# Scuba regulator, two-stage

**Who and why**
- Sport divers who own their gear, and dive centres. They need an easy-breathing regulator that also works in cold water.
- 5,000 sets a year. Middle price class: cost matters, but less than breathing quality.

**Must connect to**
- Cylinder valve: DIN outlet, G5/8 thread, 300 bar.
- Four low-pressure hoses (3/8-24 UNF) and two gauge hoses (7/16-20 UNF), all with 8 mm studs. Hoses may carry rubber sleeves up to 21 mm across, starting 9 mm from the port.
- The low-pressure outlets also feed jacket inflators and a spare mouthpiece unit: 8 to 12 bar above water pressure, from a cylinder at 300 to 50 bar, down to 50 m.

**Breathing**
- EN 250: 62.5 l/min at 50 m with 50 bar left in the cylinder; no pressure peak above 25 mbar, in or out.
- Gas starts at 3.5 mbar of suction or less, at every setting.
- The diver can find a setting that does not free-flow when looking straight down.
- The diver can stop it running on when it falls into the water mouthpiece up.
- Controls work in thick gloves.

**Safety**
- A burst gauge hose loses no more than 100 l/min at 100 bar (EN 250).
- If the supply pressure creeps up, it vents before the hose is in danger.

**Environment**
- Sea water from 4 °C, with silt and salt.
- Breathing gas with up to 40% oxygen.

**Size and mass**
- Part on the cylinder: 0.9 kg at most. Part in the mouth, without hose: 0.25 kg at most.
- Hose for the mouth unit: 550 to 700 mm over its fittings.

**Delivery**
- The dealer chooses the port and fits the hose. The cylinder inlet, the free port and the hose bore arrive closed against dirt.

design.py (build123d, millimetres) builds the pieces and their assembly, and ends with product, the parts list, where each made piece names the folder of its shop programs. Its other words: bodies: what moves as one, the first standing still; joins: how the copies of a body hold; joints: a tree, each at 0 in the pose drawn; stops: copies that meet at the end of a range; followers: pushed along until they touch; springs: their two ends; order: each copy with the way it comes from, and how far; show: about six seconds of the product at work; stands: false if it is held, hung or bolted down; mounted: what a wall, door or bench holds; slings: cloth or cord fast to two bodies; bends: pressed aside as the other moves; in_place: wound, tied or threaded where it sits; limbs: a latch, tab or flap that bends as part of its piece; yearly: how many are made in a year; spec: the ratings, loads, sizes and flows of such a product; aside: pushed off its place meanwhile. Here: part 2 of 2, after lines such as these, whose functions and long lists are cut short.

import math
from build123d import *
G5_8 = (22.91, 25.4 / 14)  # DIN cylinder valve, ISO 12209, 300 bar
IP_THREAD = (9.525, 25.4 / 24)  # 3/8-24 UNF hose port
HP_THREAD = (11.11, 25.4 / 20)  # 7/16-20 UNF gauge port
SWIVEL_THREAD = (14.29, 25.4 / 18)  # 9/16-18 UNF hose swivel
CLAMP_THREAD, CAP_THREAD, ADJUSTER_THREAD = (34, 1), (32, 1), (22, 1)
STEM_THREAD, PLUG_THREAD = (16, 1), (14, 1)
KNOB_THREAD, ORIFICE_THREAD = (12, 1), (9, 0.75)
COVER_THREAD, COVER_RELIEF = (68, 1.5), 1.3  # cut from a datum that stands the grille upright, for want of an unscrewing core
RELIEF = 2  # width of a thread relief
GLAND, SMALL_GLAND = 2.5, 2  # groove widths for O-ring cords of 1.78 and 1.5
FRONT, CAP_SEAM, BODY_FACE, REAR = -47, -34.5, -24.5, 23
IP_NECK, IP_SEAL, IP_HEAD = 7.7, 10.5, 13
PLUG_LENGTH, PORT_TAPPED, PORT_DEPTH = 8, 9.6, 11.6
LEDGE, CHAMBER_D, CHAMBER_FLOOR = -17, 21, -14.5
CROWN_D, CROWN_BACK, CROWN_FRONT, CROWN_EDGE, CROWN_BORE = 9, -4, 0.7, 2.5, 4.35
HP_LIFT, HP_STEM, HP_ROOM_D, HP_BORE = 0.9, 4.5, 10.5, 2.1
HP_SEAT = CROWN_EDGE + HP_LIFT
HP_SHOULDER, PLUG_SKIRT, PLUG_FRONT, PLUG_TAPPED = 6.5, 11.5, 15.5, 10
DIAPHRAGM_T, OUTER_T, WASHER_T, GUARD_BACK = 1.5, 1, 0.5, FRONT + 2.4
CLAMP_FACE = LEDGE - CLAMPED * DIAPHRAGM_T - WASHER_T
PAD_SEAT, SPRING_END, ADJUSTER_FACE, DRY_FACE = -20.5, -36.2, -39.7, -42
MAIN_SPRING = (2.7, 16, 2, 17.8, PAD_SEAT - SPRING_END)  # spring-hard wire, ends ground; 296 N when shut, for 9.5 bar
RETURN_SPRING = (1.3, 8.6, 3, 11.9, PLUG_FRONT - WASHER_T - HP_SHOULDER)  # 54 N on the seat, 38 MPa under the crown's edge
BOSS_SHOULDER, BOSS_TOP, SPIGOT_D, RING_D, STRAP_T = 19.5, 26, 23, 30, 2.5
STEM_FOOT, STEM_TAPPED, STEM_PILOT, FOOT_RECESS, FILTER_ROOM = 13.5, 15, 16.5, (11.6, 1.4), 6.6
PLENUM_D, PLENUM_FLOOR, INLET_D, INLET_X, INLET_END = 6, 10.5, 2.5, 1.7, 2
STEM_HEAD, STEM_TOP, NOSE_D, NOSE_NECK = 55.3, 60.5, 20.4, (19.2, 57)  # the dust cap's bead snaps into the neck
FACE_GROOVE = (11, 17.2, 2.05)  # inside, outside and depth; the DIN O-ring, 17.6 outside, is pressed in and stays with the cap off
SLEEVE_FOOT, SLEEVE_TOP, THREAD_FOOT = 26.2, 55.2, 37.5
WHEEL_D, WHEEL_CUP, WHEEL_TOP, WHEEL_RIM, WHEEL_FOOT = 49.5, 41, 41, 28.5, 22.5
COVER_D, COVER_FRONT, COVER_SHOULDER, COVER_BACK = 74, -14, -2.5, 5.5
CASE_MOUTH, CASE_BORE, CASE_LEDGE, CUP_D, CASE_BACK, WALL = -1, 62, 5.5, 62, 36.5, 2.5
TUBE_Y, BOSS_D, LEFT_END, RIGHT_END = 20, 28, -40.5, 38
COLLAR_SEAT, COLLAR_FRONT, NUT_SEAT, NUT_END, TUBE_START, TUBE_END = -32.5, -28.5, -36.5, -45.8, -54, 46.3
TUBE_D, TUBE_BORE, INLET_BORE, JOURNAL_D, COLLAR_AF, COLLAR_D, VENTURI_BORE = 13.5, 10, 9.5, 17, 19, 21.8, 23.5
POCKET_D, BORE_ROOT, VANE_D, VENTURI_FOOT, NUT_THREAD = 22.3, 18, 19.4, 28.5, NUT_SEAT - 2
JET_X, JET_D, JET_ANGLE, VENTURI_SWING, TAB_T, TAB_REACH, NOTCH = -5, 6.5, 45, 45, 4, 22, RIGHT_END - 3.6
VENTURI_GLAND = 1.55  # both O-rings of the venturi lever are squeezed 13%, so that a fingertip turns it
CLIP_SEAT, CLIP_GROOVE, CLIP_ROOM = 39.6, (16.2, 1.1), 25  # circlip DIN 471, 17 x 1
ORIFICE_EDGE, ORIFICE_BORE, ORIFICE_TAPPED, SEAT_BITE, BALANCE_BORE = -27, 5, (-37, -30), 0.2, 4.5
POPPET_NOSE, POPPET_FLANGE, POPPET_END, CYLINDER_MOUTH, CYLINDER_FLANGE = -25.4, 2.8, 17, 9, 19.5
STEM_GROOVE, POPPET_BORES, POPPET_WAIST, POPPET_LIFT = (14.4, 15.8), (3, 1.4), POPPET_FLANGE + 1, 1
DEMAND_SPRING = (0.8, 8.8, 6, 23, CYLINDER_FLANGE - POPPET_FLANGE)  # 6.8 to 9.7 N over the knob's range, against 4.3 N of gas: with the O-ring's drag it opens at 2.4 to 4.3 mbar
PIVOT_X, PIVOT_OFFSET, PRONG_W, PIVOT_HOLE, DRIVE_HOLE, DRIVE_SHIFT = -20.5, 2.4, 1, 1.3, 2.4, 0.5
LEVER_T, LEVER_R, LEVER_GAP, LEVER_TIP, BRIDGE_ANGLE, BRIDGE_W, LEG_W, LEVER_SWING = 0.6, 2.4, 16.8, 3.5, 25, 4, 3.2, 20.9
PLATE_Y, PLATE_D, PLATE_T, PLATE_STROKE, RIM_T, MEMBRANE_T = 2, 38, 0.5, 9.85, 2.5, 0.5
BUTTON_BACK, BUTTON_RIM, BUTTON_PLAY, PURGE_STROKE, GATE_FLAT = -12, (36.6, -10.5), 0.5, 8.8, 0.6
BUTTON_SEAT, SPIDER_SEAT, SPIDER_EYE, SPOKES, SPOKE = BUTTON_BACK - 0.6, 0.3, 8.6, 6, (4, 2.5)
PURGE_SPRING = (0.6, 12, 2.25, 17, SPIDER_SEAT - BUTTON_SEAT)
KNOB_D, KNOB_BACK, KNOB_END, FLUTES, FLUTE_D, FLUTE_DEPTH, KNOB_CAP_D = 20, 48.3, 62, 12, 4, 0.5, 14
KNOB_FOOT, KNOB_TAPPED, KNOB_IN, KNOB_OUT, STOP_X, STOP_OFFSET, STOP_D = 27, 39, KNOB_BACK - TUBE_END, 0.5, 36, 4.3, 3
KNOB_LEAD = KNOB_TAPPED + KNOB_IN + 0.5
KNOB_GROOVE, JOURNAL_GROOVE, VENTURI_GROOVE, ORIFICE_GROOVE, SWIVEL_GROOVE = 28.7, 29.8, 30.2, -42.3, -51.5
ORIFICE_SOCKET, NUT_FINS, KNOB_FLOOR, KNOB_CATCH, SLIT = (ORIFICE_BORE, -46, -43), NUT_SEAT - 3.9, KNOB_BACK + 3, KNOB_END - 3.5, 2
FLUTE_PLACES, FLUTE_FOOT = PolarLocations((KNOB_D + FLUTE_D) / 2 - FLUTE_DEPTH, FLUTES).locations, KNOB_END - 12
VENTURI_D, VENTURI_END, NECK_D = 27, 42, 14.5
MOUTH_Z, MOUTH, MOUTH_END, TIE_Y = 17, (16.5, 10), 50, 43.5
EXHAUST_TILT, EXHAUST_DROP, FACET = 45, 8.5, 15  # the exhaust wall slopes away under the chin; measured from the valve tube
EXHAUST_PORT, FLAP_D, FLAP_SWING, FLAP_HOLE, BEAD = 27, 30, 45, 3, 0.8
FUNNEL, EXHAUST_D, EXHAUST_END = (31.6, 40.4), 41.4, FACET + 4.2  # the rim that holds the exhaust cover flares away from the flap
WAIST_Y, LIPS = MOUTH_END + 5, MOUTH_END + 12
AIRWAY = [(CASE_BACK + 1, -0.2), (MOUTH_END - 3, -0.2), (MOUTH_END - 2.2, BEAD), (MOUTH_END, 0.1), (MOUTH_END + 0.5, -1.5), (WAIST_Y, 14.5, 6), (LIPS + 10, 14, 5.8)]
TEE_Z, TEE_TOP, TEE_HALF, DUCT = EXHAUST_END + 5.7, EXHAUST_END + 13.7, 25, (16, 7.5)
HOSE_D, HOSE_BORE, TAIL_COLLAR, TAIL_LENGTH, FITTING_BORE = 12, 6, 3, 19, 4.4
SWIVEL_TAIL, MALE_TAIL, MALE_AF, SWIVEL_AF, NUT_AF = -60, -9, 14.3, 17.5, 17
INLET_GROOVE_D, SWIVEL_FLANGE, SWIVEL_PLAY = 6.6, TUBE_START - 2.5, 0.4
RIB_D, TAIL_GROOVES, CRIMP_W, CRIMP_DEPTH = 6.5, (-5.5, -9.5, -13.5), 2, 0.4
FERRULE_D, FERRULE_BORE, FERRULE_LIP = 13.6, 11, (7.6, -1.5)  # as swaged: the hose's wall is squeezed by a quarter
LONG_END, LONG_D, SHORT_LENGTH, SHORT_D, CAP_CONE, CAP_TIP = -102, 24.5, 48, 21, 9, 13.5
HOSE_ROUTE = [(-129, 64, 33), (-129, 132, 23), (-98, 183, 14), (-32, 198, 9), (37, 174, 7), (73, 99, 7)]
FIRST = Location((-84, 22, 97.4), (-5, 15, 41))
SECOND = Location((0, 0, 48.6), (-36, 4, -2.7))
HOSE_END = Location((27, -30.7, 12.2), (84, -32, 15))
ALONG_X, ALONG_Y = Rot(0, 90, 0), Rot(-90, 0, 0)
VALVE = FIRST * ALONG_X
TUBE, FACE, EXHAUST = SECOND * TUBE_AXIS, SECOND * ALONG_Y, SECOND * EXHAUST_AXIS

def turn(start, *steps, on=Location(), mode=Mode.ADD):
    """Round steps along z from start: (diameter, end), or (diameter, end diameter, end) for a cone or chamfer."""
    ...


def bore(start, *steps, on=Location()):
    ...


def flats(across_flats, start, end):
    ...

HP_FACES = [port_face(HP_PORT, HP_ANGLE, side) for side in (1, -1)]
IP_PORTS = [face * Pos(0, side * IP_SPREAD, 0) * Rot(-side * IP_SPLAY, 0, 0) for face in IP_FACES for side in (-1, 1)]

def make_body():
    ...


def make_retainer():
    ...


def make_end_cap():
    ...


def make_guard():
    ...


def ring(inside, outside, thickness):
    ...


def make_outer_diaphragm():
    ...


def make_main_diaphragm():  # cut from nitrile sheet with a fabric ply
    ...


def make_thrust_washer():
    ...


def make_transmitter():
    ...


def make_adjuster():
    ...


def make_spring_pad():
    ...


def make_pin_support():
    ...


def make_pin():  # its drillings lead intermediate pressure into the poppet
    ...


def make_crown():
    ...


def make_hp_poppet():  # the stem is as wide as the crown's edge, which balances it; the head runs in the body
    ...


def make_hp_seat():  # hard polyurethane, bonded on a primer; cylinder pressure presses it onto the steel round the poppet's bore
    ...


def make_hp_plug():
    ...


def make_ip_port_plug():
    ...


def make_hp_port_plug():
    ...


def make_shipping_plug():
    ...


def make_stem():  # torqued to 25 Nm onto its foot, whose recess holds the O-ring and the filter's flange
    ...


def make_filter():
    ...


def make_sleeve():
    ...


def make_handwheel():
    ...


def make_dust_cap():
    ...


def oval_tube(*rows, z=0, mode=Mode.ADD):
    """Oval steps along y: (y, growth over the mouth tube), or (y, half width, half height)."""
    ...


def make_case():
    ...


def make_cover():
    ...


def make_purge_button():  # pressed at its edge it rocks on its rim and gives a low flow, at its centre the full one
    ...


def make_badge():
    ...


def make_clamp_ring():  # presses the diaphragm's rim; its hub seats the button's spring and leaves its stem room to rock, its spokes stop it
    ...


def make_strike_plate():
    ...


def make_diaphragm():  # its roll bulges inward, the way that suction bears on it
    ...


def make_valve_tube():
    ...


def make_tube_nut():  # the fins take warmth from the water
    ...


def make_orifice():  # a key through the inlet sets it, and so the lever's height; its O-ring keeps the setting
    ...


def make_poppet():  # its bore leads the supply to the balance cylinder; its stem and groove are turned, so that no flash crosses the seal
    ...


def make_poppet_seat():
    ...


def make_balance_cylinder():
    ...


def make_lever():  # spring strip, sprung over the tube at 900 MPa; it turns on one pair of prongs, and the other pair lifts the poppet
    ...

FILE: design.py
def make_knob():
    with BuildPart() as knob:
        d, land = KNOB_THREAD[0], TUBE_BORE - 0.1
        turn(KNOB_FOOT, (land - 0.8, land, KNOB_FOOT + 0.4), (land, KNOB_GROOVE), (TUBE_BORE - 2.4, KNOB_GROOVE + SMALL_GLAND), (land, STOP_X - STOP_D / 2 - KNOB_OUT),
             (2 * STOP_OFFSET - STOP_D - 0.2, STOP_X + STOP_D / 2 + KNOB_IN + 0.3), (land, KNOB_LEAD), (d - 1.4, d, KNOB_LEAD + 0.7), (d, KNOB_BACK - 1.6), (d - 1.6, KNOB_BACK),
             (NECK_D + 1, KNOB_D, KNOB_BACK + 2.5), (KNOB_D, KNOB_END - 3), (KNOB_D, KNOB_D - 3, KNOB_END))
        bore(KNOB_FLOOR, (KNOB_CAP_D, KNOB_CATCH - 2), (KNOB_CAP_D + 0.9, KNOB_CATCH), (KNOB_CAP_D, KNOB_END))
        for place in FLUTE_PLACES:
            bore(FLUTE_FOOT, (FLUTE_D, KNOB_END), on=place)
    return knob.part

def make_knob_cap():
    with BuildPart() as cap:
        d, tip = KNOB_CAP_D, KNOB_CATCH - 1.7
        turn(tip, (d - 0.4, d + 0.7, KNOB_CATCH - 0.5), (d + 0.7, KNOB_CATCH - 0.1), (d - 0.1, KNOB_END), (d + 1.5, KNOB_END + 0.7), (d + 1.5, d - 1, KNOB_END + 1.2))
        bore(tip, (d - 2, d - 2.2, KNOB_END - 0.3))
        with BuildSketch(Plane.XY.offset(tip)):  # two slits leave four barbed fingers
            for angle in (0, 90):
                Rectangle(KNOB_D, SLIT, rotation=angle)
        extrude(amount=KNOB_END - 0.3 - tip, mode=Mode.SUBTRACT)
    return cap.part


def make_venturi_lever():
    with BuildPart() as venturi:
        d, start = VENTURI_BORE - 0.4, VENTURI_FOOT
        turn(start, (d, VENTURI_GROOVE), (VENTURI_BORE - 2 * VENTURI_GLAND, VENTURI_GROOVE + GLAND), (d, RIGHT_END + 0.2), (VENTURI_D, VENTURI_END))
        with BuildSketch(Plane.XY.offset(NOTCH + 0.2)) as tab:  # the thumb tab
            Rectangle(TAB_T, TAB_REACH, align=(Align.CENTER, Align.MIN))
            fillet(tab.vertices().group_by(Axis.Y)[-1], 1.5)
        extrude(amount=VENTURI_END - NOTCH - 0.2)
        bore(start, (JOURNAL_D + 0.15, JOURNAL_D + 0.4, CLIP_SEAT - 0.1), (CLIP_ROOM, VENTURI_END))
        with BuildSketch(Plane.YZ.rotated((0, 0, -25))):  # the vane that deflects the jet
            Polygon((VANE_D / 2, JET_X - 5), (11, JET_X - 5), (11, start), (VANE_D / 2 - 0.5, start), align=None)
        revolve(axis=Axis.Z, revolution_arc=50)
    return venturi.part


def make_circlip():  # DIN 471, 17 x 1
    inner, lug, gap = CLIP_GROOVE[0] / 2, 3.8, 3.3
    with BuildPart() as clip:
        with BuildSketch():
            with Locations((0, 0.45)):
                Circle(inner + 1.85)
            Rectangle(gap + 2 * 3.4, inner + lug, align=(Align.CENTER, Align.MAX))
            Circle(inner + lug, mode=Mode.INTERSECT)
            Circle(inner, mode=Mode.SUBTRACT)
            Rectangle(gap, inner + 2 * lug, align=(Align.CENTER, Align.MAX), mode=Mode.SUBTRACT)
            with PolarLocations(inner + 2.1, 2, -109, 38, endpoint=True):
                Circle(0.85, mode=Mode.SUBTRACT)
        extrude(amount=1)
    return clip.part


def make_exhaust_valve():  # dished, and its stem stretched, so that its lip presses on the case; it is pulled in by its tail
    with BuildPart() as valve:
        barb = FACET - WALL + 0.1
        turn(FACET - 0.25, (FLAP_D, FACET + 0.4), (FLAP_D, 5, FACET + 1.2))
        bore(FACET - 0.25, (FLAP_D - 1.5, 6, FACET))
        turn(barb - 6.5, (1.6, 2, barb - 2), (2, 4.4, barb), (FLAP_HOLE - 0.1, FACET + 0.4))
    return valve.part


def make_exhaust_cover():  # it ends well in front of the lips, and leaves room all round the flap
    def duct(wall):
        for x, flare in ((-TEE_HALF, 0.6), (0, 0), (TEE_HALF, 0.6)):
            with BuildSketch(Plane.YZ.offset(x)) as section:
                with Locations((0, TEE_Z)):
                    Ellipse(DUCT[0] + flare - wall, DUCT[1] + flare - wall)
            yield section.sketch.face()

    grip, room = EXHAUST_D - 0.8, EXHAUST_D + 2 * BEAD
    with BuildPart() as cover:
        turn(FACET + 0.5, (room + 3.6, EXHAUST_END + 1.5), (room + 3.6, room - 7, TEE_TOP))
        fillet(cover.edges().group_by(Axis.Z)[-1], 6)
        loft(list(duct(0)), ruled=True)
        bore(FACET, (grip, EXHAUST_END - 2), (grip, room, EXHAUST_END - 1.4), (room, EXHAUST_END), (room, room - 12, TEE_TOP - 2.2))
        loft(list(duct(2)), ruled=True, mode=Mode.SUBTRACT)
    return cover.part


def make_mouthpiece():
    arch = (22, 26)
    with BuildPart() as shield:  # the flange between lips and teeth
        with BuildSketch():
            with Locations((0, LIPS + arch[1])):
                Ellipse(*arch)
                Ellipse(arch[0] - 2.5, arch[1] - 2.5, mode=Mode.SUBTRACT)
        extrude(amount=20, both=True)
        with BuildSketch(Plane.YZ) as side:
            Polygon((LIPS - 1, -11.5), (LIPS + 6, -14.5), (LIPS + 24, -9.5), (LIPS + 24, 9.5), (LIPS + 6, 14.5), (LIPS - 1, 11.5), align=None)
            fillet([v for v in side.vertices() if v.X > LIPS], 7)
        extrude(amount=30, both=True, mode=Mode.INTERSECT)
    with BuildPart() as mouthpiece:
        oval_tube((CASE_BACK + 1, 2.6), (TIE_Y - 2.6, 2.6), (TIE_Y - 2, 2), (TIE_Y + 2, 2), (TIE_Y + 2.6, 2.8), (MOUTH_END + 1, 2.8), (WAIST_Y, 17.5, 8.5), (LIPS + 10, 17, 8))
        with BuildSketch():
            with Locations((0, LIPS + arch[1])):
                Ellipse(arch[0] - 1, arch[1] - 1)
        extrude(amount=20, both=True, mode=Mode.SUBTRACT)
        add(shield.part)
        with BuildSketch():  # the bite tabs
            for side in (1, -1):
                with Locations((side * 15.3, LIPS + 16)):
                    SlotOverall(15, 8, rotation=90 - side * 18)
        extrude(amount=1.8, both=True)
        oval_tube(*AIRWAY, mode=Mode.SUBTRACT)
    return mouthpiece.part


def make_tie():
    with BuildPart() as tie:
        oval_tube((TIE_Y - 1.8, 3), (TIE_Y + 1.8, 3))
        with Locations((MOUTH[0] + 4.9, TIE_Y, 0)):
            Box(4.6, 6.2, 6.4)
        oval_tube((TIE_Y - 1.8, 1.8), (TIE_Y + 1.8, 1.8), mode=Mode.SUBTRACT)
    return tie.part


# Hose
def hose_tail(start):
    """The steps of a hose tail: a groove for the ferrule's lip, a collar, and ribs between three grooves."""
    ribs = [step for z in TAIL_GROOVES for step in ((RIB_D, start + z), (RIB_D - 2 * CRIMP_DEPTH, start + z - CRIMP_W))]
    return (FERRULE_LIP[0], start - 1.6), (9, start - TAIL_COLLAR), *ribs, (RIB_D, start - TAIL_LENGTH + 1.5), (RIB_D, 5.6, start - TAIL_LENGTH)


def make_male_fitting():
    with BuildPart() as fitting:
        d, corners = IP_THREAD[0], 16.3
        turn(PLUG_LENGTH, (d - 1.6, d, PLUG_LENGTH - 0.8), (d, GLAND), (IP_NECK, 0), (12.5, 14, -1), (14, -3.5), (14, corners, -4.2), (corners, MALE_TAIL), *hose_tail(MALE_TAIL))
        flats(MALE_AF, MALE_TAIL, 0)
        bore(PLUG_LENGTH, (FITTING_BORE, MALE_TAIL - TAIL_LENGTH))
    return fitting.part


def make_swivel_stem():
    with BuildPart() as stem:
        nose = INLET_BORE - 0.1
        turn(SWIVEL_GROOVE + 4, (nose - 0.8, nose, SWIVEL_GROOVE + 3.5), (nose, SWIVEL_GROOVE + GLAND), (INLET_GROOVE_D, SWIVEL_GROOVE), (nose, TUBE_START), (12.6, SWIVEL_FLANGE),
             (9.5, SWIVEL_TAIL), *hose_tail(SWIVEL_TAIL))
        bore(SWIVEL_GROOVE + 4, (FITTING_BORE, SWIVEL_TAIL - TAIL_LENGTH))
    return stem.part


def make_swivel_nut():  # it jams on the tube nut and leaves the stem free to turn
    with BuildPart() as nut:
        start, end = NUT_END, SWIVEL_TAIL + 1
        turn(start, (SWIVEL_AF, 19.6, start - 0.6), (19.6, TUBE_START), (NUT_AF, end + 0.5), (NUT_AF, NUT_AF - 1, end))
        flats(SWIVEL_AF, TUBE_START, start)
        bore(start, (SWIVEL_THREAD[0], TUBE_START), (SWIVEL_THREAD[0] + 0.3, SWIVEL_FLANGE - SWIVEL_PLAY), (9.7, end))
    return nut.part


def make_ferrule():  # it slides on loose; swaging closes its lip into the tail's groove, its barrel on the braid, and three rings between the ribs
    def barrel(d):
        neck = d - 2 * CRIMP_DEPTH
        return [step for z in TAIL_GROOVES for step in ((d, z), (d, neck, z - 0.6), (neck, z - CRIMP_W + 0.6), (neck, d, z - CRIMP_W))]

    with BuildPart() as shell:
        turn(-0.1, *barrel(FERRULE_D), (FERRULE_D, -TAIL_LENGTH))
        bore(-0.1, FERRULE_LIP, *barrel(FERRULE_BORE), (FERRULE_BORE, 1 - TAIL_LENGTH), (FERRULE_BORE, FERRULE_BORE + 0.8, -TAIL_LENGTH))
    return shell.part

def make_long_sleeve():
    start = LEFT_END - 0.2

    def barrel(inset, mode):
        with BuildSketch(Plane.XZ) as half:
            with BuildLine():
                Polyline((LONG_D / 2 - inset, start), (0, start), (0, LONG_END), (9 - inset, LONG_END))
                Spline((LONG_D / 2 - inset, start), (11.5 - inset, -76), (9 - inset, LONG_END))
            make_face()
            fillet([v for v in half.vertices() if v.X and v.Y == LONG_END], 2 - inset)
        revolve(half.sketch, Axis.Z, mode=mode)

    with BuildPart() as flutes:
        head, foot = start - 8, LONG_END + 6.5
        with BuildSketch(Plane.XZ):  # front and back: round at both ends, waisted between
            with BuildLine():
                ThreePointArc((-3.5, head), (0, head + 3.8), (3.5, head))
                ThreePointArc((-3.5, foot), (0, foot - 3.8), (3.5, foot))
                for side in (1, -1):
                    ThreePointArc((side * 3.5, head), (side * 1.9, (head + foot) / 2), (side * 3.5, foot))
            make_face()
        extrude(amount=LONG_D, both=True)
        with BuildSketch(Plane.YZ):  # top and bottom: a long drop
            with BuildLine():
                ThreePointArc((-6.5, head), (0, head + 4.5), (6.5, head))
                for side in (1, -1):
                    Spline((side * 6.5, head), (side * 6, head - 22), (side * 0.8, foot + 6))
                Line((-0.8, foot + 6), (0.8, foot + 6))
            make_face()
        extrude(amount=LONG_D, both=True)
        barrel(1, Mode.SUBTRACT)
    with BuildPart() as sleeve:
        barrel(0, Mode.ADD)
        add(flutes.part, mode=Mode.SUBTRACT)
        bore(start, (19.8, SWIVEL_TAIL), (19.8, 14, SWIVEL_TAIL - 4), (14, SWIVEL_TAIL - TAIL_LENGTH - 0.5), (HOSE_D - 0.3, LONG_END))
    return sleeve.part


def make_short_sleeve():
    end = MALE_TAIL - SHORT_LENGTH
    with BuildPart() as sleeve:
        with BuildSketch(Plane.XZ):
            with BuildLine():
                Polyline((SHORT_D / 2, MALE_TAIL - 11), (SHORT_D / 2, MALE_TAIL), (0, MALE_TAIL), (0, end), (7.3, end), (8.8, MALE_TAIL - 30))
                ThreePointArc((SHORT_D / 2, MALE_TAIL - 11), (9.2, MALE_TAIL - 19), (8.8, MALE_TAIL - 30))
            make_face()
            grooves = [(SHORT_D / 2, MALE_TAIL - 2 - 2 * k) for k in range(5)] + [(8.7 - k / 6, MALE_TAIL - 32 - 2 * k) for k in range(4)]
            with Locations(*grooves):
                Circle(0.5, mode=Mode.SUBTRACT)
        revolve(axis=Axis.Z)
        with BuildSketch(Plane.YZ.offset(8.2), Plane.YZ.rotated((0, 0, 180)).offset(8.2)):  # a thumb recess on each side
            with Locations((0, MALE_TAIL - 21)):
                SlotOverall(14, 5, rotation=90)
        extrude(amount=3, mode=Mode.SUBTRACT)
        bore(MALE_TAIL, (FERRULE_D - 0.2, MALE_TAIL - TAIL_LENGTH - 0.5), (HOSE_D - 0.3, end))
    return sleeve.part


def make_shipping_cap():
    with BuildPart() as cap:
        turn(GLAND, (11.6, 11.4, CAP_CONE), (11.4, 3, CAP_TIP))
        fillet(cap.edges().filter_by(GeomType.CIRCLE).group_by(Axis.Z)[1:][0], 4)
        fillet(cap.edges().group_by(Axis.Z)[-1], 1.5)
        bore(GLAND, (IP_THREAD[0] - 0.2, IP_THREAD[0] - 0.35, CAP_CONE - 0.5), (IP_THREAD[0] - 0.35, 2, CAP_TIP - 1.4))
    return cap.part


def at(place, *point):
    return tuple((place * Pos(*point)).position)


def way(place, *direction):
    return tuple(Vector(at(place, *direction)) - place.position)


def make_hose():
    a, b = at(TUBE, 0, 0, LONG_END - 1), at(HOSE_END, 0, 0, MALE_TAIL - SHORT_LENGTH - 1)
    with BuildPart() as hose:
        with BuildLine() as route:
            Line(at(TUBE, 0, 0, SWIVEL_TAIL - TAIL_COLLAR), a)
            Spline(a, *HOSE_ROUTE, b, tangents=(way(TUBE, 0, 0, -1), way(HOSE_END, 0, 0, 1)), tangent_scalars=(1, 1))
            Line(b, at(HOSE_END, 0, 0, MALE_TAIL - TAIL_COLLAR))
        with BuildSketch(Plane(TUBE).offset(SWIVEL_TAIL - TAIL_COLLAR)):
            Circle(HOSE_D / 2)
            Circle(HOSE_BORE / 2, mode=Mode.SUBTRACT)
        sweep(path=route.wire())
    return hose.part


def spring(wire, outside, coils, free, fitted):
    return ring(outside - 2 * wire, outside, fitted)


def make_main_spring():
    return spring(*MAIN_SPRING)


def make_return_spring():
    return spring(*RETURN_SPRING)


def make_demand_spring():
    return spring(*DEMAND_SPRING)


def make_purge_spring():
    return spring(*PURGE_SPRING)


def o_ring(inside, cord):
    return Torus((inside + cord) / 2, cord / 2)


if __name__ == "__main__":
    up = lambda z: Pos(0, 0, z)
    ip_plug, hp_port_plug, crimp = make_ip_port_plug(), make_hp_port_plug(), make_ferrule()
    assembly = Compound(children=[
        FIRST * make_body(),  # Body-1
        VALVE * make_retainer(),  # Retainer-1
        VALVE * make_end_cap(),  # End cap-1
        VALVE * make_guard(),  # Guard-1
        VALVE * up(DRY_FACE - OUTER_T) * make_outer_diaphragm(),  # Outer diaphragm-1
        VALVE * make_transmitter(),  # Transmitter-1
        VALVE * make_adjuster(),  # Adjuster-1
        VALVE * up(SPRING_END - WASHER_T) * ring(10, MAIN_SPRING[1], WASHER_T),  # Slip washer-1
        VALVE * up(SPRING_END) * make_main_spring(),  # Main spring-1
        VALVE * make_spring_pad(),  # Spring pad-1
        VALVE * up(CLAMP_FACE) * make_thrust_washer(),  # Thrust washer-1
        VALVE * up(LEDGE - DIAPHRAGM_T) * make_main_diaphragm(),  # Main diaphragm-1
        VALVE * make_pin_support(),  # Pin support-1
        VALVE * make_pin(),  # Pin-1
        VALVE * make_crown(),  # Crown-1
        VALVE * up(CROWN_BACK + 1.2 + SMALL_GLAND / 2) * o_ring(6.5, 1.5),  # Crown O-ring-1
        VALVE * make_hp_poppet(),  # HP poppet-1
        VALVE * up(HP_SEAT) * make_hp_seat(),  # HP seat-1
        VALVE * up(HP_SHOULDER) * make_return_spring(),  # Return spring-1
        VALVE * up(PLUG_FRONT - WASHER_T) * ring(5, 10, WASHER_T),  # Spring washer-1
        VALVE * up(PLUG_FRONT + SMALL_GLAND / 2) * o_ring(4.5, 1.5),  # Poppet O-ring-1
        VALVE * up(PLUG_FRONT + SMALL_GLAND) * ring(HP_STEM, 6.8, 0.8),  # Backup ring-1
        VALVE * make_hp_plug(),  # HP plug-1
        VALVE * up(REAR - GLAND / 2) * o_ring(12.42, 1.78),  # HP plug O-ring-1
        *[FIRST * port * ip_plug for port in IP_PORTS[1:]],  # IP port plug
        *[FIRST * port * hp_port_plug for port in HP_FACES],  # HP port plug
        *[FIRST * port * up(-GLAND / 2) * o_ring(7.65, 1.78) for port in IP_PORTS[1:]],  # IP O-ring
        *[FIRST * port * up(-GLAND / 2) * o_ring(9.25, 1.78) for port in HP_FACES],  # HP O-ring
        FIRST * IP_PORTS[0] * make_shipping_plug(),  # Shipping plug-1
        FIRST * make_stem(),  # Stem-1
        FIRST * make_filter(),  # Filter-1
        FIRST * up(STEM_FOOT + FOOT_RECESS[1] / 2) * o_ring(7.65, 1.78),  # Stem O-ring-1
        FIRST * up(STEM_TOP - FACE_GROOVE[2] + 1.31) * o_ring(12.37, 2.62),  # DIN O-ring-1
        FIRST * make_sleeve(),  # Sleeve-1
        FIRST * make_handwheel(),  # Handwheel-1
        FIRST * make_dust_cap(),  # Dust cap-1
        SECOND * make_case(),  # Case-1
        SECOND * make_cover(),  # Cover-1
        FACE * make_purge_button(),  # Purge button-1
        FACE * make_badge(),  # Badge-1
        FACE * up(BUTTON_SEAT) * make_purge_spring(),  # Purge spring-1
        FACE * make_clamp_ring(),  # Clamp ring-1
        FACE * make_diaphragm(),  # Diaphragm-1
        FACE * up(PLATE_Y) * make_strike_plate(),  # Strike plate-1
        TUBE * make_valve_tube(),  # Valve tube-1
        TUBE * make_tube_nut(),  # Tube nut-1
        TUBE * up(NUT_SEAT + 1.15) * o_ring(14, 1.78),  # Tube O-ring-1
        TUBE * up(JOURNAL_GROOVE + GLAND / 2) * o_ring(14, 1.78),  # Tube O-ring-2
        TUBE * make_orifice(),  # Orifice-1
        *[TUBE * up(z + GLAND / 2) * o_ring(6.07, 1.78) for z in (ORIFICE_GROOVE, SWIVEL_GROOVE)],  # Inlet O-ring
        TUBE * make_poppet(),  # Poppet-1
        TUBE * make_poppet_seat(),  # Poppet seat-1
        TUBE * up(sum(STEM_GROOVE) / 2) * o_ring(2.7, 1),  # Balance O-ring-1
        TUBE * up(POPPET_FLANGE) * make_demand_spring(),  # Demand spring-1
        TUBE * make_balance_cylinder(),  # Balance cylinder-1
        SECOND * make_lever(),  # Lever-1
        TUBE * make_knob(),  # Knob-1
        TUBE * make_knob_cap(),  # Knob cap-1
        TUBE * up(KNOB_GROOVE + SMALL_GLAND / 2) * o_ring(7.5, 1.5),  # Knob O-ring-1
        TUBE * Pos(-6, STOP_OFFSET, STOP_X) * ALONG_X * ring(0, STOP_D, 12),  # Stop pin-1
        TUBE * make_venturi_lever(),  # Venturi lever-1
        TUBE * up(VENTURI_GROOVE + GLAND / 2) * o_ring(20.35, 1.78),  # Venturi O-ring-1
        TUBE * up(CLIP_SEAT + 0.05) * make_circlip(),  # Circlip-1
        EXHAUST * make_exhaust_valve(),  # Exhaust valve-1
        EXHAUST * make_exhaust_cover(),  # Exhaust cover-1
        SECOND * up(MOUTH_Z) * make_mouthpiece(),  # Mouthpiece-1
        SECOND * up(MOUTH_Z) * make_tie(),  # Tie-1
        Location() * make_hose(),  # Hose-1
        TUBE * make_swivel_stem(),  # Swivel stem-1
        TUBE * make_swivel_nut(),  # Swivel nut-1
        TUBE * up(SWIVEL_TAIL) * crimp,  # Ferrule-1
        TUBE * make_long_sleeve(),  # Long sleeve-1
        HOSE_END * make_male_fitting(),  # Male fitting-1
        HOSE_END * up(MALE_TAIL) * crimp,  # Ferrule-2
        HOSE_END * up(GLAND / 2) * o_ring(7.65, 1.78),  # IP O-ring-4
        HOSE_END * make_short_sleeve(),  # Short sleeve-1
        HOSE_END * make_shipping_cap(),  # Shipping cap-1
    ])


def made(name, material, finish, *threads, **more):
    return {name: {"folder": name.lower().replace(" ", "_"), "material": material, "finish": finish, **({"threads": list(threads)} if threads else {}), **more}}


def bought(name, what, material, finish, **more):
    return {name: {"bought": what, "material": material, "finish": finish, **more}}


def seal(name, size):
    return bought(name, f"ORING {size}", "rubber NBR", "black rubber")


def thread(male, size, start, end, on=Location()):
    return {"male": male, "d": size[0], "pitch": round(size[1], 3), "from": at(on, 0, 0, start), "to": at(on, 0, 0, end)}


def put(copies, place, *direction, travel=40):
    return {"put": copies.split(", "), "from": way(place, *direction), "travel": travel}


def plugged(kind, k, port):
    """A port plug takes its O-ring, and goes into its port with it."""
    plug = f"{kind} port plug-{k}"
    return {"group": f"{kind} port {k}", "steps": [{"put": [plug]}, put(f"{kind} O-ring-{k}", port, *DOWN)]}, put(f"@{kind} port {k}", port, *UP)


def joint(name, kind, moves, place, origin, **more):
    return {"name": name, "type": kind, "on": "frame", "moves": moves, "at": at(place, *origin), "axis": way(place, 0, 0, 1), **more}


def coil(copy, place, fixed, moving):
    return {"copy": copy, "from": [fixed[0], at(place, 0, 0, fixed[1])], "to": [moving[0], at(place, 0, 0, moving[1])]}


BRASS, ACETAL, STEEL, SPRING_STEEL = "brass C360", "acetal (POM)", "stainless steel 316", "stainless spring steel 301"
BLACK, RUBBER, SATIN = "#1b1b1c plastic", "black rubber", "satin chrome"
UP, DOWN, PURGED = (0, 0, 1), (0, 0, -1), PURGE_STROKE - BUTTON_PLAY
product = {
    "name": "Two-stage scuba regulator",
    "yearly": 5000,
    "pieces": {
        **made("Body", "brass CW617N", SATIN, thread(False, CLAMP_THREAD, BODY_FACE, LEDGE - RELIEF, ALONG_X), thread(False, PLUG_THREAD, REAR - GLAND, PLUG_TAPPED, ALONG_X),
               thread(False, STEM_THREAD, BOSS_TOP, STEM_TAPPED), *[thread(False, IP_THREAD, -GLAND, -PORT_TAPPED, port) for port in IP_PORTS],
               *[thread(False, HP_THREAD, -GLAND, -PORT_TAPPED, port) for port in HP_FACES]),
        **made("Retainer", BRASS, SATIN, thread(True, CAP_THREAD, DRY_FACE, CAP_SEAM - RELIEF), thread(True, CLAMP_THREAD, CLAMP_FACE, BODY_FACE + RELIEF),
               thread(False, ADJUSTER_THREAD, DRY_FACE, DRY_FACE + 12)),
        **made("End cap", BRASS, "chrome", thread(False, CAP_THREAD, CAP_SEAM, FRONT + 2.5 + RELIEF)),
        **made("Guard", ACETAL, "dark grey plastic"),
        **made("Outer diaphragm", "silicone", RUBBER),
        **made("Transmitter", "PA6-GF30", BLACK),
        **made("Adjuster", BRASS, "nickel", thread(True, ADJUSTER_THREAD, ADJUSTER_FACE, ADJUSTER_FACE + 7)),
        **made("Main spring", "stainless steel 304", "stainless steel"),
        **made("Spring pad", BRASS, "nickel"),
        **made("Thrust washer", "PP", "white plastic"),
        **made("Main diaphragm", "rubber NBR", RUBBER),
        **made("Pin support", BRASS, "nickel"),
        **made("Pin", STEEL, "stainless steel"),
        **made("Crown", STEEL, "stainless steel"),
        **made("HP poppet", STEEL, "stainless steel"),
        **made("HP seat", "TPU", "#c89a3c plastic"),
        **made("Return spring", SPRING_STEEL, "stainless steel"),
        **made("HP plug", BRASS, SATIN, thread(True, PLUG_THREAD, PLUG_SKIRT, REAR - GLAND)),
        **made("IP port plug", BRASS, SATIN, thread(True, IP_THREAD, -PLUG_LENGTH, -GLAND)),
        **made("HP port plug", BRASS, SATIN, thread(True, HP_THREAD, -PLUG_LENGTH, -GLAND)),
        **made("Shipping plug", "TPE", "#1747a6 plastic"),
        **made("Stem", BRASS, "chrome", thread(True, STEM_THREAD, STEM_PILOT, BOSS_TOP + 1.5)),
        **made("Filter", "sintered bronze", "bronze"),
        **made("Sleeve", BRASS, "chrome", thread(True, G5_8, SLEEVE_TOP, THREAD_FOOT)),
        **made("Handwheel", "PA6-GF30", BLACK),
        **made("Dust cap", "rubber EPDM", RUBBER),
        **made("Case", "ABS", BLACK, thread(True, COVER_THREAD, CASE_MOUTH, COVER_BACK - COVER_RELIEF, ALONG_Y)),
        **made("Cover", "ABS", BLACK, thread(False, COVER_THREAD, COVER_BACK, COVER_SHOULDER + COVER_RELIEF, ALONG_Y)),
        **made("Purge button", "ABS", "#101011 plastic"),
        **made("Badge", "ABS", "#050506 plastic"),
        **made("Purge spring", SPRING_STEEL, "stainless steel"),
        **made("Clamp ring", ACETAL, BLACK),
        **made("Diaphragm", "silicone", RUBBER),
        **made("Strike plate", STEEL, "stainless steel"),
        **made("Valve tube", BRASS, "chrome", thread(True, SWIVEL_THREAD, TUBE_START, NUT_SEAT - 0.5), thread(False, ORIFICE_THREAD, *ORIFICE_TAPPED),
               thread(False, KNOB_THREAD, TUBE_END, KNOB_TAPPED)),
        **made("Tube nut", BRASS, "chrome", thread(False, SWIVEL_THREAD, NUT_END, NUT_THREAD)),
        **made("Orifice", BRASS, "nickel", thread(True, ORIFICE_THREAD, ORIFICE_TAPPED[1], ORIFICE_TAPPED[0] + 0.5)),
        **made("Poppet", ACETAL, "white plastic"),
        **made("Poppet seat", "silicone", "#35a8c0 rubber"),
        **made("Demand spring", SPRING_STEEL, "stainless steel"),
        **made("Balance cylinder", ACETAL, BLACK),
        **made("Lever", SPRING_STEEL, "stainless steel", flexible=True),
        **made("Knob", BRASS, SATIN, thread(True, KNOB_THREAD, KNOB_LEAD, KNOB_BACK - 1.6)),
        **made("Knob cap", ACETAL, BLACK),
        **made("Venturi lever", ACETAL, BLACK),
        **made("Exhaust valve", "silicone", RUBBER),
        **made("Exhaust cover", "rubber EPDM", RUBBER),
        **made("Mouthpiece", "silicone", RUBBER),
        **made("Swivel stem", BRASS, "chrome"),
        **made("Swivel nut", BRASS, "chrome", thread(False, SWIVEL_THREAD, NUT_END, TUBE_START)),
        **made("Ferrule", "brass C260", "nickel", set=True),
        **made("Long sleeve", "rubber EPDM", RUBBER),
        **made("Male fitting", BRASS, "chrome", thread(True, IP_THREAD, PLUG_LENGTH, GLAND)),
        **made("Short sleeve", "rubber EPDM", RUBBER),
        **made("Shipping cap", "TPE", "#d01818 plastic"),
        **bought("Hose", "braided diving hose 6 x 12, polyurethane liner, 35 bar, 250 bar burst", "TPU", "black fabric", grams=55, flexible=True),
        **bought("Tie", "cable tie 3.6 x 200, nylon, 180 N", "pa66", BLACK, grams=0.7, flexible=True),
        **bought("Stop pin", "ISO2338 3x12", STEEL, "stainless steel"),
        **bought("Circlip", "shaft circlip DIN 471 17 x 1, groove 16.2 x 1.1", SPRING_STEEL, "stainless steel", grams=0.8, flexible=True),
        **bought("Slip washer", "shim ring 10 x 16 x 0.5, stainless, DIN 988", STEEL, "stainless steel", grams=0.5),
        **bought("Spring washer", "shim ring 5 x 10 x 0.5, stainless, DIN 988", STEEL, "stainless steel", grams=0.2),
        **bought("Backup ring", "ptfe backup ring 4.5 x 6.8 x 0.8", "ptfe", "white plastic", grams=0.04),
        # the O-rings that hold cylinder pressure are 90 Shore A, the others 70
        **seal("Crown O-ring", "6.5x1.5"), **seal("Poppet O-ring", "4.5x1.5"), **seal("HP plug O-ring", "12.42x1.78"), **seal("IP O-ring", "7.65x1.78"),

        **seal("HP O-ring", "9.25x1.78"), **seal("Stem O-ring", "7.65x1.78"), **seal("DIN O-ring", "12.37x2.62"), **seal("Tube O-ring", "14x1.78"),
        **seal("Inlet O-ring", "6.07x1.78"), **seal("Balance O-ring", "2.7x1"), **seal("Knob O-ring", "7.5x1.5"), **seal("Venturi O-ring", "20.35x1.78"),
    },
    "bodies": {
        "frame": ["Body-1", "Case-1"],
        "handwheel": ["Sleeve-1", "Handwheel-1"],
        "hp valve": ["HP poppet-1", "HP seat-1", "Pin-1", "Pin support-1", "Spring pad-1", "Transmitter-1"],  # a loose stack that the springs and the water keep together
        "adjuster": ["Adjuster-1", "Slip washer-1"],
        "button": ["Purge button-1", "Badge-1"],
        "plate": ["Strike plate-1"],
        "lever": ["Lever-1"],
        "poppet": ["Poppet-1", "Poppet seat-1", "Balance O-ring-1"],
        "knob": ["Knob-1", "Knob cap-1", "Knob O-ring-1", "Balance cylinder-1"],  # the spring holds the cylinder against the knob, with which it need not turn
        "venturi": ["Venturi lever-1", "Venturi O-ring-1"],
        "hose": ["Hose-1", "Swivel stem-1", "Inlet O-ring-2", "Ferrule-1", "Long sleeve-1", "Male fitting-1", "IP O-ring-4", "Ferrule-2", "Short sleeve-1"],
        "shipping plug": ["Shipping plug-1"],
        "shipping cap": ["Shipping cap-1"],
    },
    "joins": [
        ["Handwheel-1", "Sleeve-1", "overmould"], ["HP seat-1", "HP poppet-1", "overmould"], ["DIN O-ring-1", "Stem-1", "press"],
        ["Dust cap-1", "Body-1", "press"], ["Dust cap-1", "Stem-1", "snap"],  # only its ring stays on the body: the cap pulls off the nose and hangs by the tether
        ["Badge-1", "Purge button-1", "glue"], ["Diaphragm-1", "Strike plate-1", "overmould"], ["Poppet seat-1", "Poppet-1", "press"], ["Knob cap-1", "Knob-1", "snap"],
        ["Exhaust valve-1", "Case-1", "snap"], ["Exhaust cover-1", "Case-1", "snap"], ["Mouthpiece-1", "Case-1", "snap"], ["Tie-1", "Mouthpiece-1", "clamp"],
        ["Ferrule-1", "Hose-1", "crimp"], ["Ferrule-1", "Swivel stem-1", "crimp"], ["Ferrule-2", "Hose-1", "crimp"], ["Ferrule-2", "Male fitting-1", "crimp"],
        ["Long sleeve-1", "Hose-1", "press"], ["Short sleeve-1", "Hose-1", "press"],
    ],
    "joints": [
        joint("handwheel", "hinge", "handwheel", FIRST, (0, 0, WHEEL_TOP)),
        joint("hp valve", "slide", "hp valve", VALVE, (0, 0, HP_SEAT), range=[-HP_LIFT, 0], holds_by="load"),
        joint("adjuster", "screw", "adjuster", VALVE, (0, 0, ADJUSTER_FACE), pitch=ADJUSTER_THREAD[1], range=[-180, 180], holds_by=["Adjuster-1", "Retainer-1"]),  # 7.6 to 11.5 bar
        joint("diaphragm", "slide", "plate", FACE, (0, 0, PLATE_Y), range=[-BUTTON_PLAY, PLATE_STROKE], holds_by="load"),  # the breath moves it
        joint("purge", "slide", "button", FACE, (0, 0, BUTTON_BACK), range=[0, PURGE_STROKE], after={"diaphragm": PURGED}),  # it pushes the diaphragm there itself
        joint("lever", "hinge", "lever", SECOND, (PIVOT_X, TUBE_Y + PIVOT_OFFSET, 0), range=[0, LEVER_SWING]),
        joint("poppet", "slide", "poppet", TUBE, (0, 0, PIVOT_X), range=[0, POPPET_LIFT]),
        joint("knob", "screw", "knob", TUBE, (0, 0, TUBE_END), pitch=KNOB_THREAD[1], range=[-360 * KNOB_IN, 360 * KNOB_OUT], holds_by=["Knob O-ring-1", "Valve tube-1"]),
        joint("venturi", "hinge", "venturi", TUBE, (0, 0, RIGHT_END), range=[0, VENTURI_SWING], holds_by=["Venturi O-ring-1", "Case-1"]),
        joint("swivel", "hinge", "hose", TUBE, (0, 0, TUBE_START), lifted=True, holds_by=["Inlet O-ring-2", "Valve tube-1"]),
        joint("shipping plug", "slide", "shipping plug", FIRST * IP_PORTS[0], (0, 0, 0), range=[0, 15], loose=True, holds_by=["Shipping plug-1", "Body-1"]),
        joint("shipping cap", "slide", "shipping cap", HOSE_END, (0, 0, GLAND), on="hose", range=[0, 25], loose=True, holds_by=["Shipping cap-1", "Male fitting-1"]),
    ],
    "limbs": [{"name": "exhaust", "of": "Exhaust valve-1", "box": [[-FLAP_D, 4, FACET - 1], [FLAP_D, FLAP_D, FACET + 2]],
               "at": at(EXHAUST, 0, 4, FACET + 1), "axis": way(SECOND, 1, 0, 0), "range": [0, FLAP_SWING]}],  # breathing out lifts the lip all round
    "stops": [
        {"joint": "hp valve", "at": -HP_LIFT, "between": ["HP seat-1", "Crown-1"]}, {"joint": "hp valve", "at": 0, "between": ["Pin support-1", "Body-1"]},
        {"joint": "purge", "at": 0, "between": ["Purge button-1", "Cover-1"]}, {"joint": "purge", "at": PURGE_STROKE, "between": ["Purge button-1", "Clamp ring-1"]},
        {"joint": "diaphragm", "at": -BUTTON_PLAY, "between": ["Strike plate-1", "Purge button-1"]}, {"joint": "lever", "at": LEVER_SWING, "between": ["Lever-1", "Valve tube-1"]},
        {"joint": "knob", "at": -360 * KNOB_IN, "between": ["Knob-1", "Valve tube-1"]}, {"joint": "knob", "at": 360 * KNOB_OUT, "between": ["Knob-1", "Stop pin-1"]},
        *[{"joint": "venturi", "at": angle, "between": ["Venturi lever-1", "Case-1"]} for angle in (0, VENTURI_SWING)],
    ],
    "followers": [
        {"joint": "lever", "between": ["Lever-1", "Strike plate-1"], "toward": -1},
        {"joint": "poppet", "between": ["Poppet-1", "Lever-1"], "toward": -1},
    ],
    "slings": [["Diaphragm-1", "frame", "plate"]],  # a rolling membrane, fast to the case and to the plate, which it also centres
    "bends": [["Main diaphragm-1", "Pin support-1"], ["Outer diaphragm-1", "Transmitter-1"]],
    "springs": [
        coil("Main spring-1", VALVE, ("adjuster", SPRING_END), ("hp valve", PAD_SEAT)),
        coil("Return spring-1", VALVE, ("hp valve", HP_SHOULDER), ("frame", PLUG_FRONT - WASHER_T)),
        coil("Purge spring-1", FACE, ("button", BUTTON_SEAT), ("frame", SPIDER_SEAT)),
        coil("Demand spring-1", TUBE, ("poppet", POPPET_FLANGE), ("knob", CYLINDER_FLANGE)),
    ],
    "order": [
        {"put": ["Body-1"]},
        *[step for k, port in enumerate(IP_PORTS[1:], 1) for step in plugged("IP", k, FIRST * port)],
        *[step for k, port in enumerate(HP_FACES, 1) for step in plugged("HP", k, FIRST * port)],
        {"group": "crown", "steps": [{"put": ["Crown-1"]}, put("Crown O-ring-1", VALVE, *UP)]}, put("@crown", VALVE, *UP),
        {"group": "hp plug", "steps": [{"put": ["HP plug-1"]}, *[put(f"{name}-1", VALVE, *DOWN) for name in
                                       ("HP plug O-ring", "Backup ring", "Poppet O-ring", "Spring washer", "Return spring", "HP poppet", "HP seat")]]},
        put("@hp plug", VALVE, *UP),
        *[put(f"{name}-1", VALVE, *DOWN, travel=60) for name in ("Pin", "Pin support", "Main diaphragm", "Thrust washer", "Retainer", "Spring pad", "Main spring",
                                                                  "Slip washer", "Adjuster", "Transmitter", "Outer diaphragm", "Guard", "End cap")],
        {"group": "inlet", "steps": [{"put": ["Sleeve-1"]}, put("Handwheel-1", FIRST, *DOWN), put("Stem-1", FIRST, *UP, travel=60), put("DIN O-ring-1", FIRST, *UP),
                                     put("Filter-1", FIRST, *DOWN), put("Stem O-ring-1", FIRST, *DOWN)]},
        put("Dust cap-1", FIRST, *UP),
        put("@inlet", FIRST, *UP) | {"aside": {"Dust cap-1": way(FIRST, 45, 0, 0)}},  # only the cap is bent aside, and its ring stays on the boss
        put("Shipping plug-1", FIRST * IP_PORTS[0], *UP),
        {"group": "second stage", "steps": [
            {"put": ["Case-1"]}, put("Exhaust valve-1", EXHAUST, *UP), put("Exhaust cover-1", EXHAUST, *UP),
            {"group": "valve", "steps": [
                {"put": ["Valve tube-1"]}, put("Tube O-ring-2", TUBE, *UP),
                {"group": "orifice", "steps": [{"put": ["Orifice-1"]}, put("Inlet O-ring-1", TUBE, *DOWN)]}, put("@orifice", TUBE, *DOWN),
                {"group": "poppet", "steps": [{"put": ["Poppet-1"]}, put("Poppet seat-1", TUBE, *DOWN), put("Balance O-ring-1", TUBE, *UP),
                                              put("Demand spring-1", TUBE, *UP), put("Balance cylinder-1", TUBE, *UP)]}, put("@poppet", TUBE, *UP, travel=85),
                {"group": "venturi", "steps": [{"put": ["Venturi lever-1"]}, put("Venturi O-ring-1", TUBE, *DOWN, travel=50)]}, put("@venturi", TUBE, *UP, travel=65),
                put("Circlip-1", TUBE, *UP),
                {"group": "knob", "steps": [{"put": ["Knob-1"]}, put("Knob O-ring-1", TUBE, *DOWN), put("Knob cap-1", TUBE, *UP)]}, put("@knob", TUBE, *UP),
                put("Stop pin-1", TUBE, -1, 0, 0) | {"aside": {name: way(TUBE, 0, 0, -9) for name in ("Venturi lever-1", "Venturi O-ring-1")}}]},
            put("@valve", TUBE, *UP, travel=110), put("Tube O-ring-1", TUBE, *DOWN), put("Tube nut-1", TUBE, *DOWN), put("Lever-1", FACE, *DOWN),
            {"group": "diaphragm", "steps": [{"put": ["Strike plate-1"]}, put("Diaphragm-1", FACE, *UP)]}, put("@diaphragm", FACE, *DOWN),
            *[put(f"{name}-1", FACE, *DOWN) for name in ("Clamp ring", "Purge spring", "Purge button", "Cover", "Badge")],
            put("Mouthpiece-1", FACE, *UP), {"put": ["Tie-1"], "in_place": "tied"},
            {"group": "hose", "steps": [
                {"put": ["Hose-1"]}, put("Long sleeve-1", TUBE, *UP, travel=45), put("Ferrule-1", TUBE, *UP), put("Swivel nut-1", TUBE, *UP), put("Swivel stem-1", TUBE, *UP),
                put("Inlet O-ring-2", TUBE, *UP), *[put(name, HOSE_END, *UP, travel=50) for name in ("Short sleeve-1", "Ferrule-2", "Male fitting-1", "IP O-ring-4", "Shipping cap-1")]]},
            put("@hose", TUBE, *DOWN, travel=15)]},
        put("@second stage", Location(), *DOWN),
    ],
    "show": [
        {"move": {"handwheel": 180}, "seconds": 1}, {"move": {"hp valve": -HP_LIFT, "knob": -360}, "seconds": 1}, {"move": {"venturi": VENTURI_SWING}, "seconds": 0.6},
        {"move": {"diaphragm": PLATE_STROKE, "hp valve": 0}, "seconds": 1}, {"move": {"diaphragm": 0, "hp valve": -HP_LIFT}, "seconds": 0.6},
        {"move": {"exhaust": FLAP_SWING}, "seconds": 0.4}, {"move": {"exhaust": 0}, "seconds": 0.4},
        {"move": {"purge": PURGE_STROKE, "diaphragm": PURGED, "hp valve": 0}, "seconds": 0.8}, {"move": {"purge": 0, "diaphragm": 0, "hp valve": -HP_LIFT, "venturi": 0}, "seconds": 0.8},
    ],
    "spec": {
        "mates": [["Sleeve-1", "G5/8"], ["Male fitting-1", "3/8-24"]],
        "loads": [{"in": "Stem-1", "bar": 300}, {"in": "Body-1", "bar": 300}, {"in": "Valve tube-1", "bar": 10}],
        "work": [{"drive": "diaphragm", "by": "fluid", "out": "poppet", "travel": POPPET_LIFT}],
        "flows": [
            {"of": "air", "bar": 300, "in": at(FIRST, 0, 0, PLENUM_FLOOR + 1.5), "out": at(FIRST * IP_PORTS[0], 0, 0, -PORT_TAPPED),
             "open": {"hp valve": 0}, "shut": {"hp valve": -HP_LIFT}, "bore": 2},
            {"of": "air", "bar": 10, "in": at(HOSE_END, 0, 0, PLUG_LENGTH - 2), "out": at(SECOND, 0, TIE_Y, MOUTH_Z), "open": {"diaphragm": PLATE_STROKE}, "shut": {"diaphragm": 0}, "bore": 3},
        ],
    },
    "stands": False,
    "mounted": ["Body-1", "Case-1"],  # in use the cylinder valve holds the first stage by its sleeve, and the diver's teeth the second
}
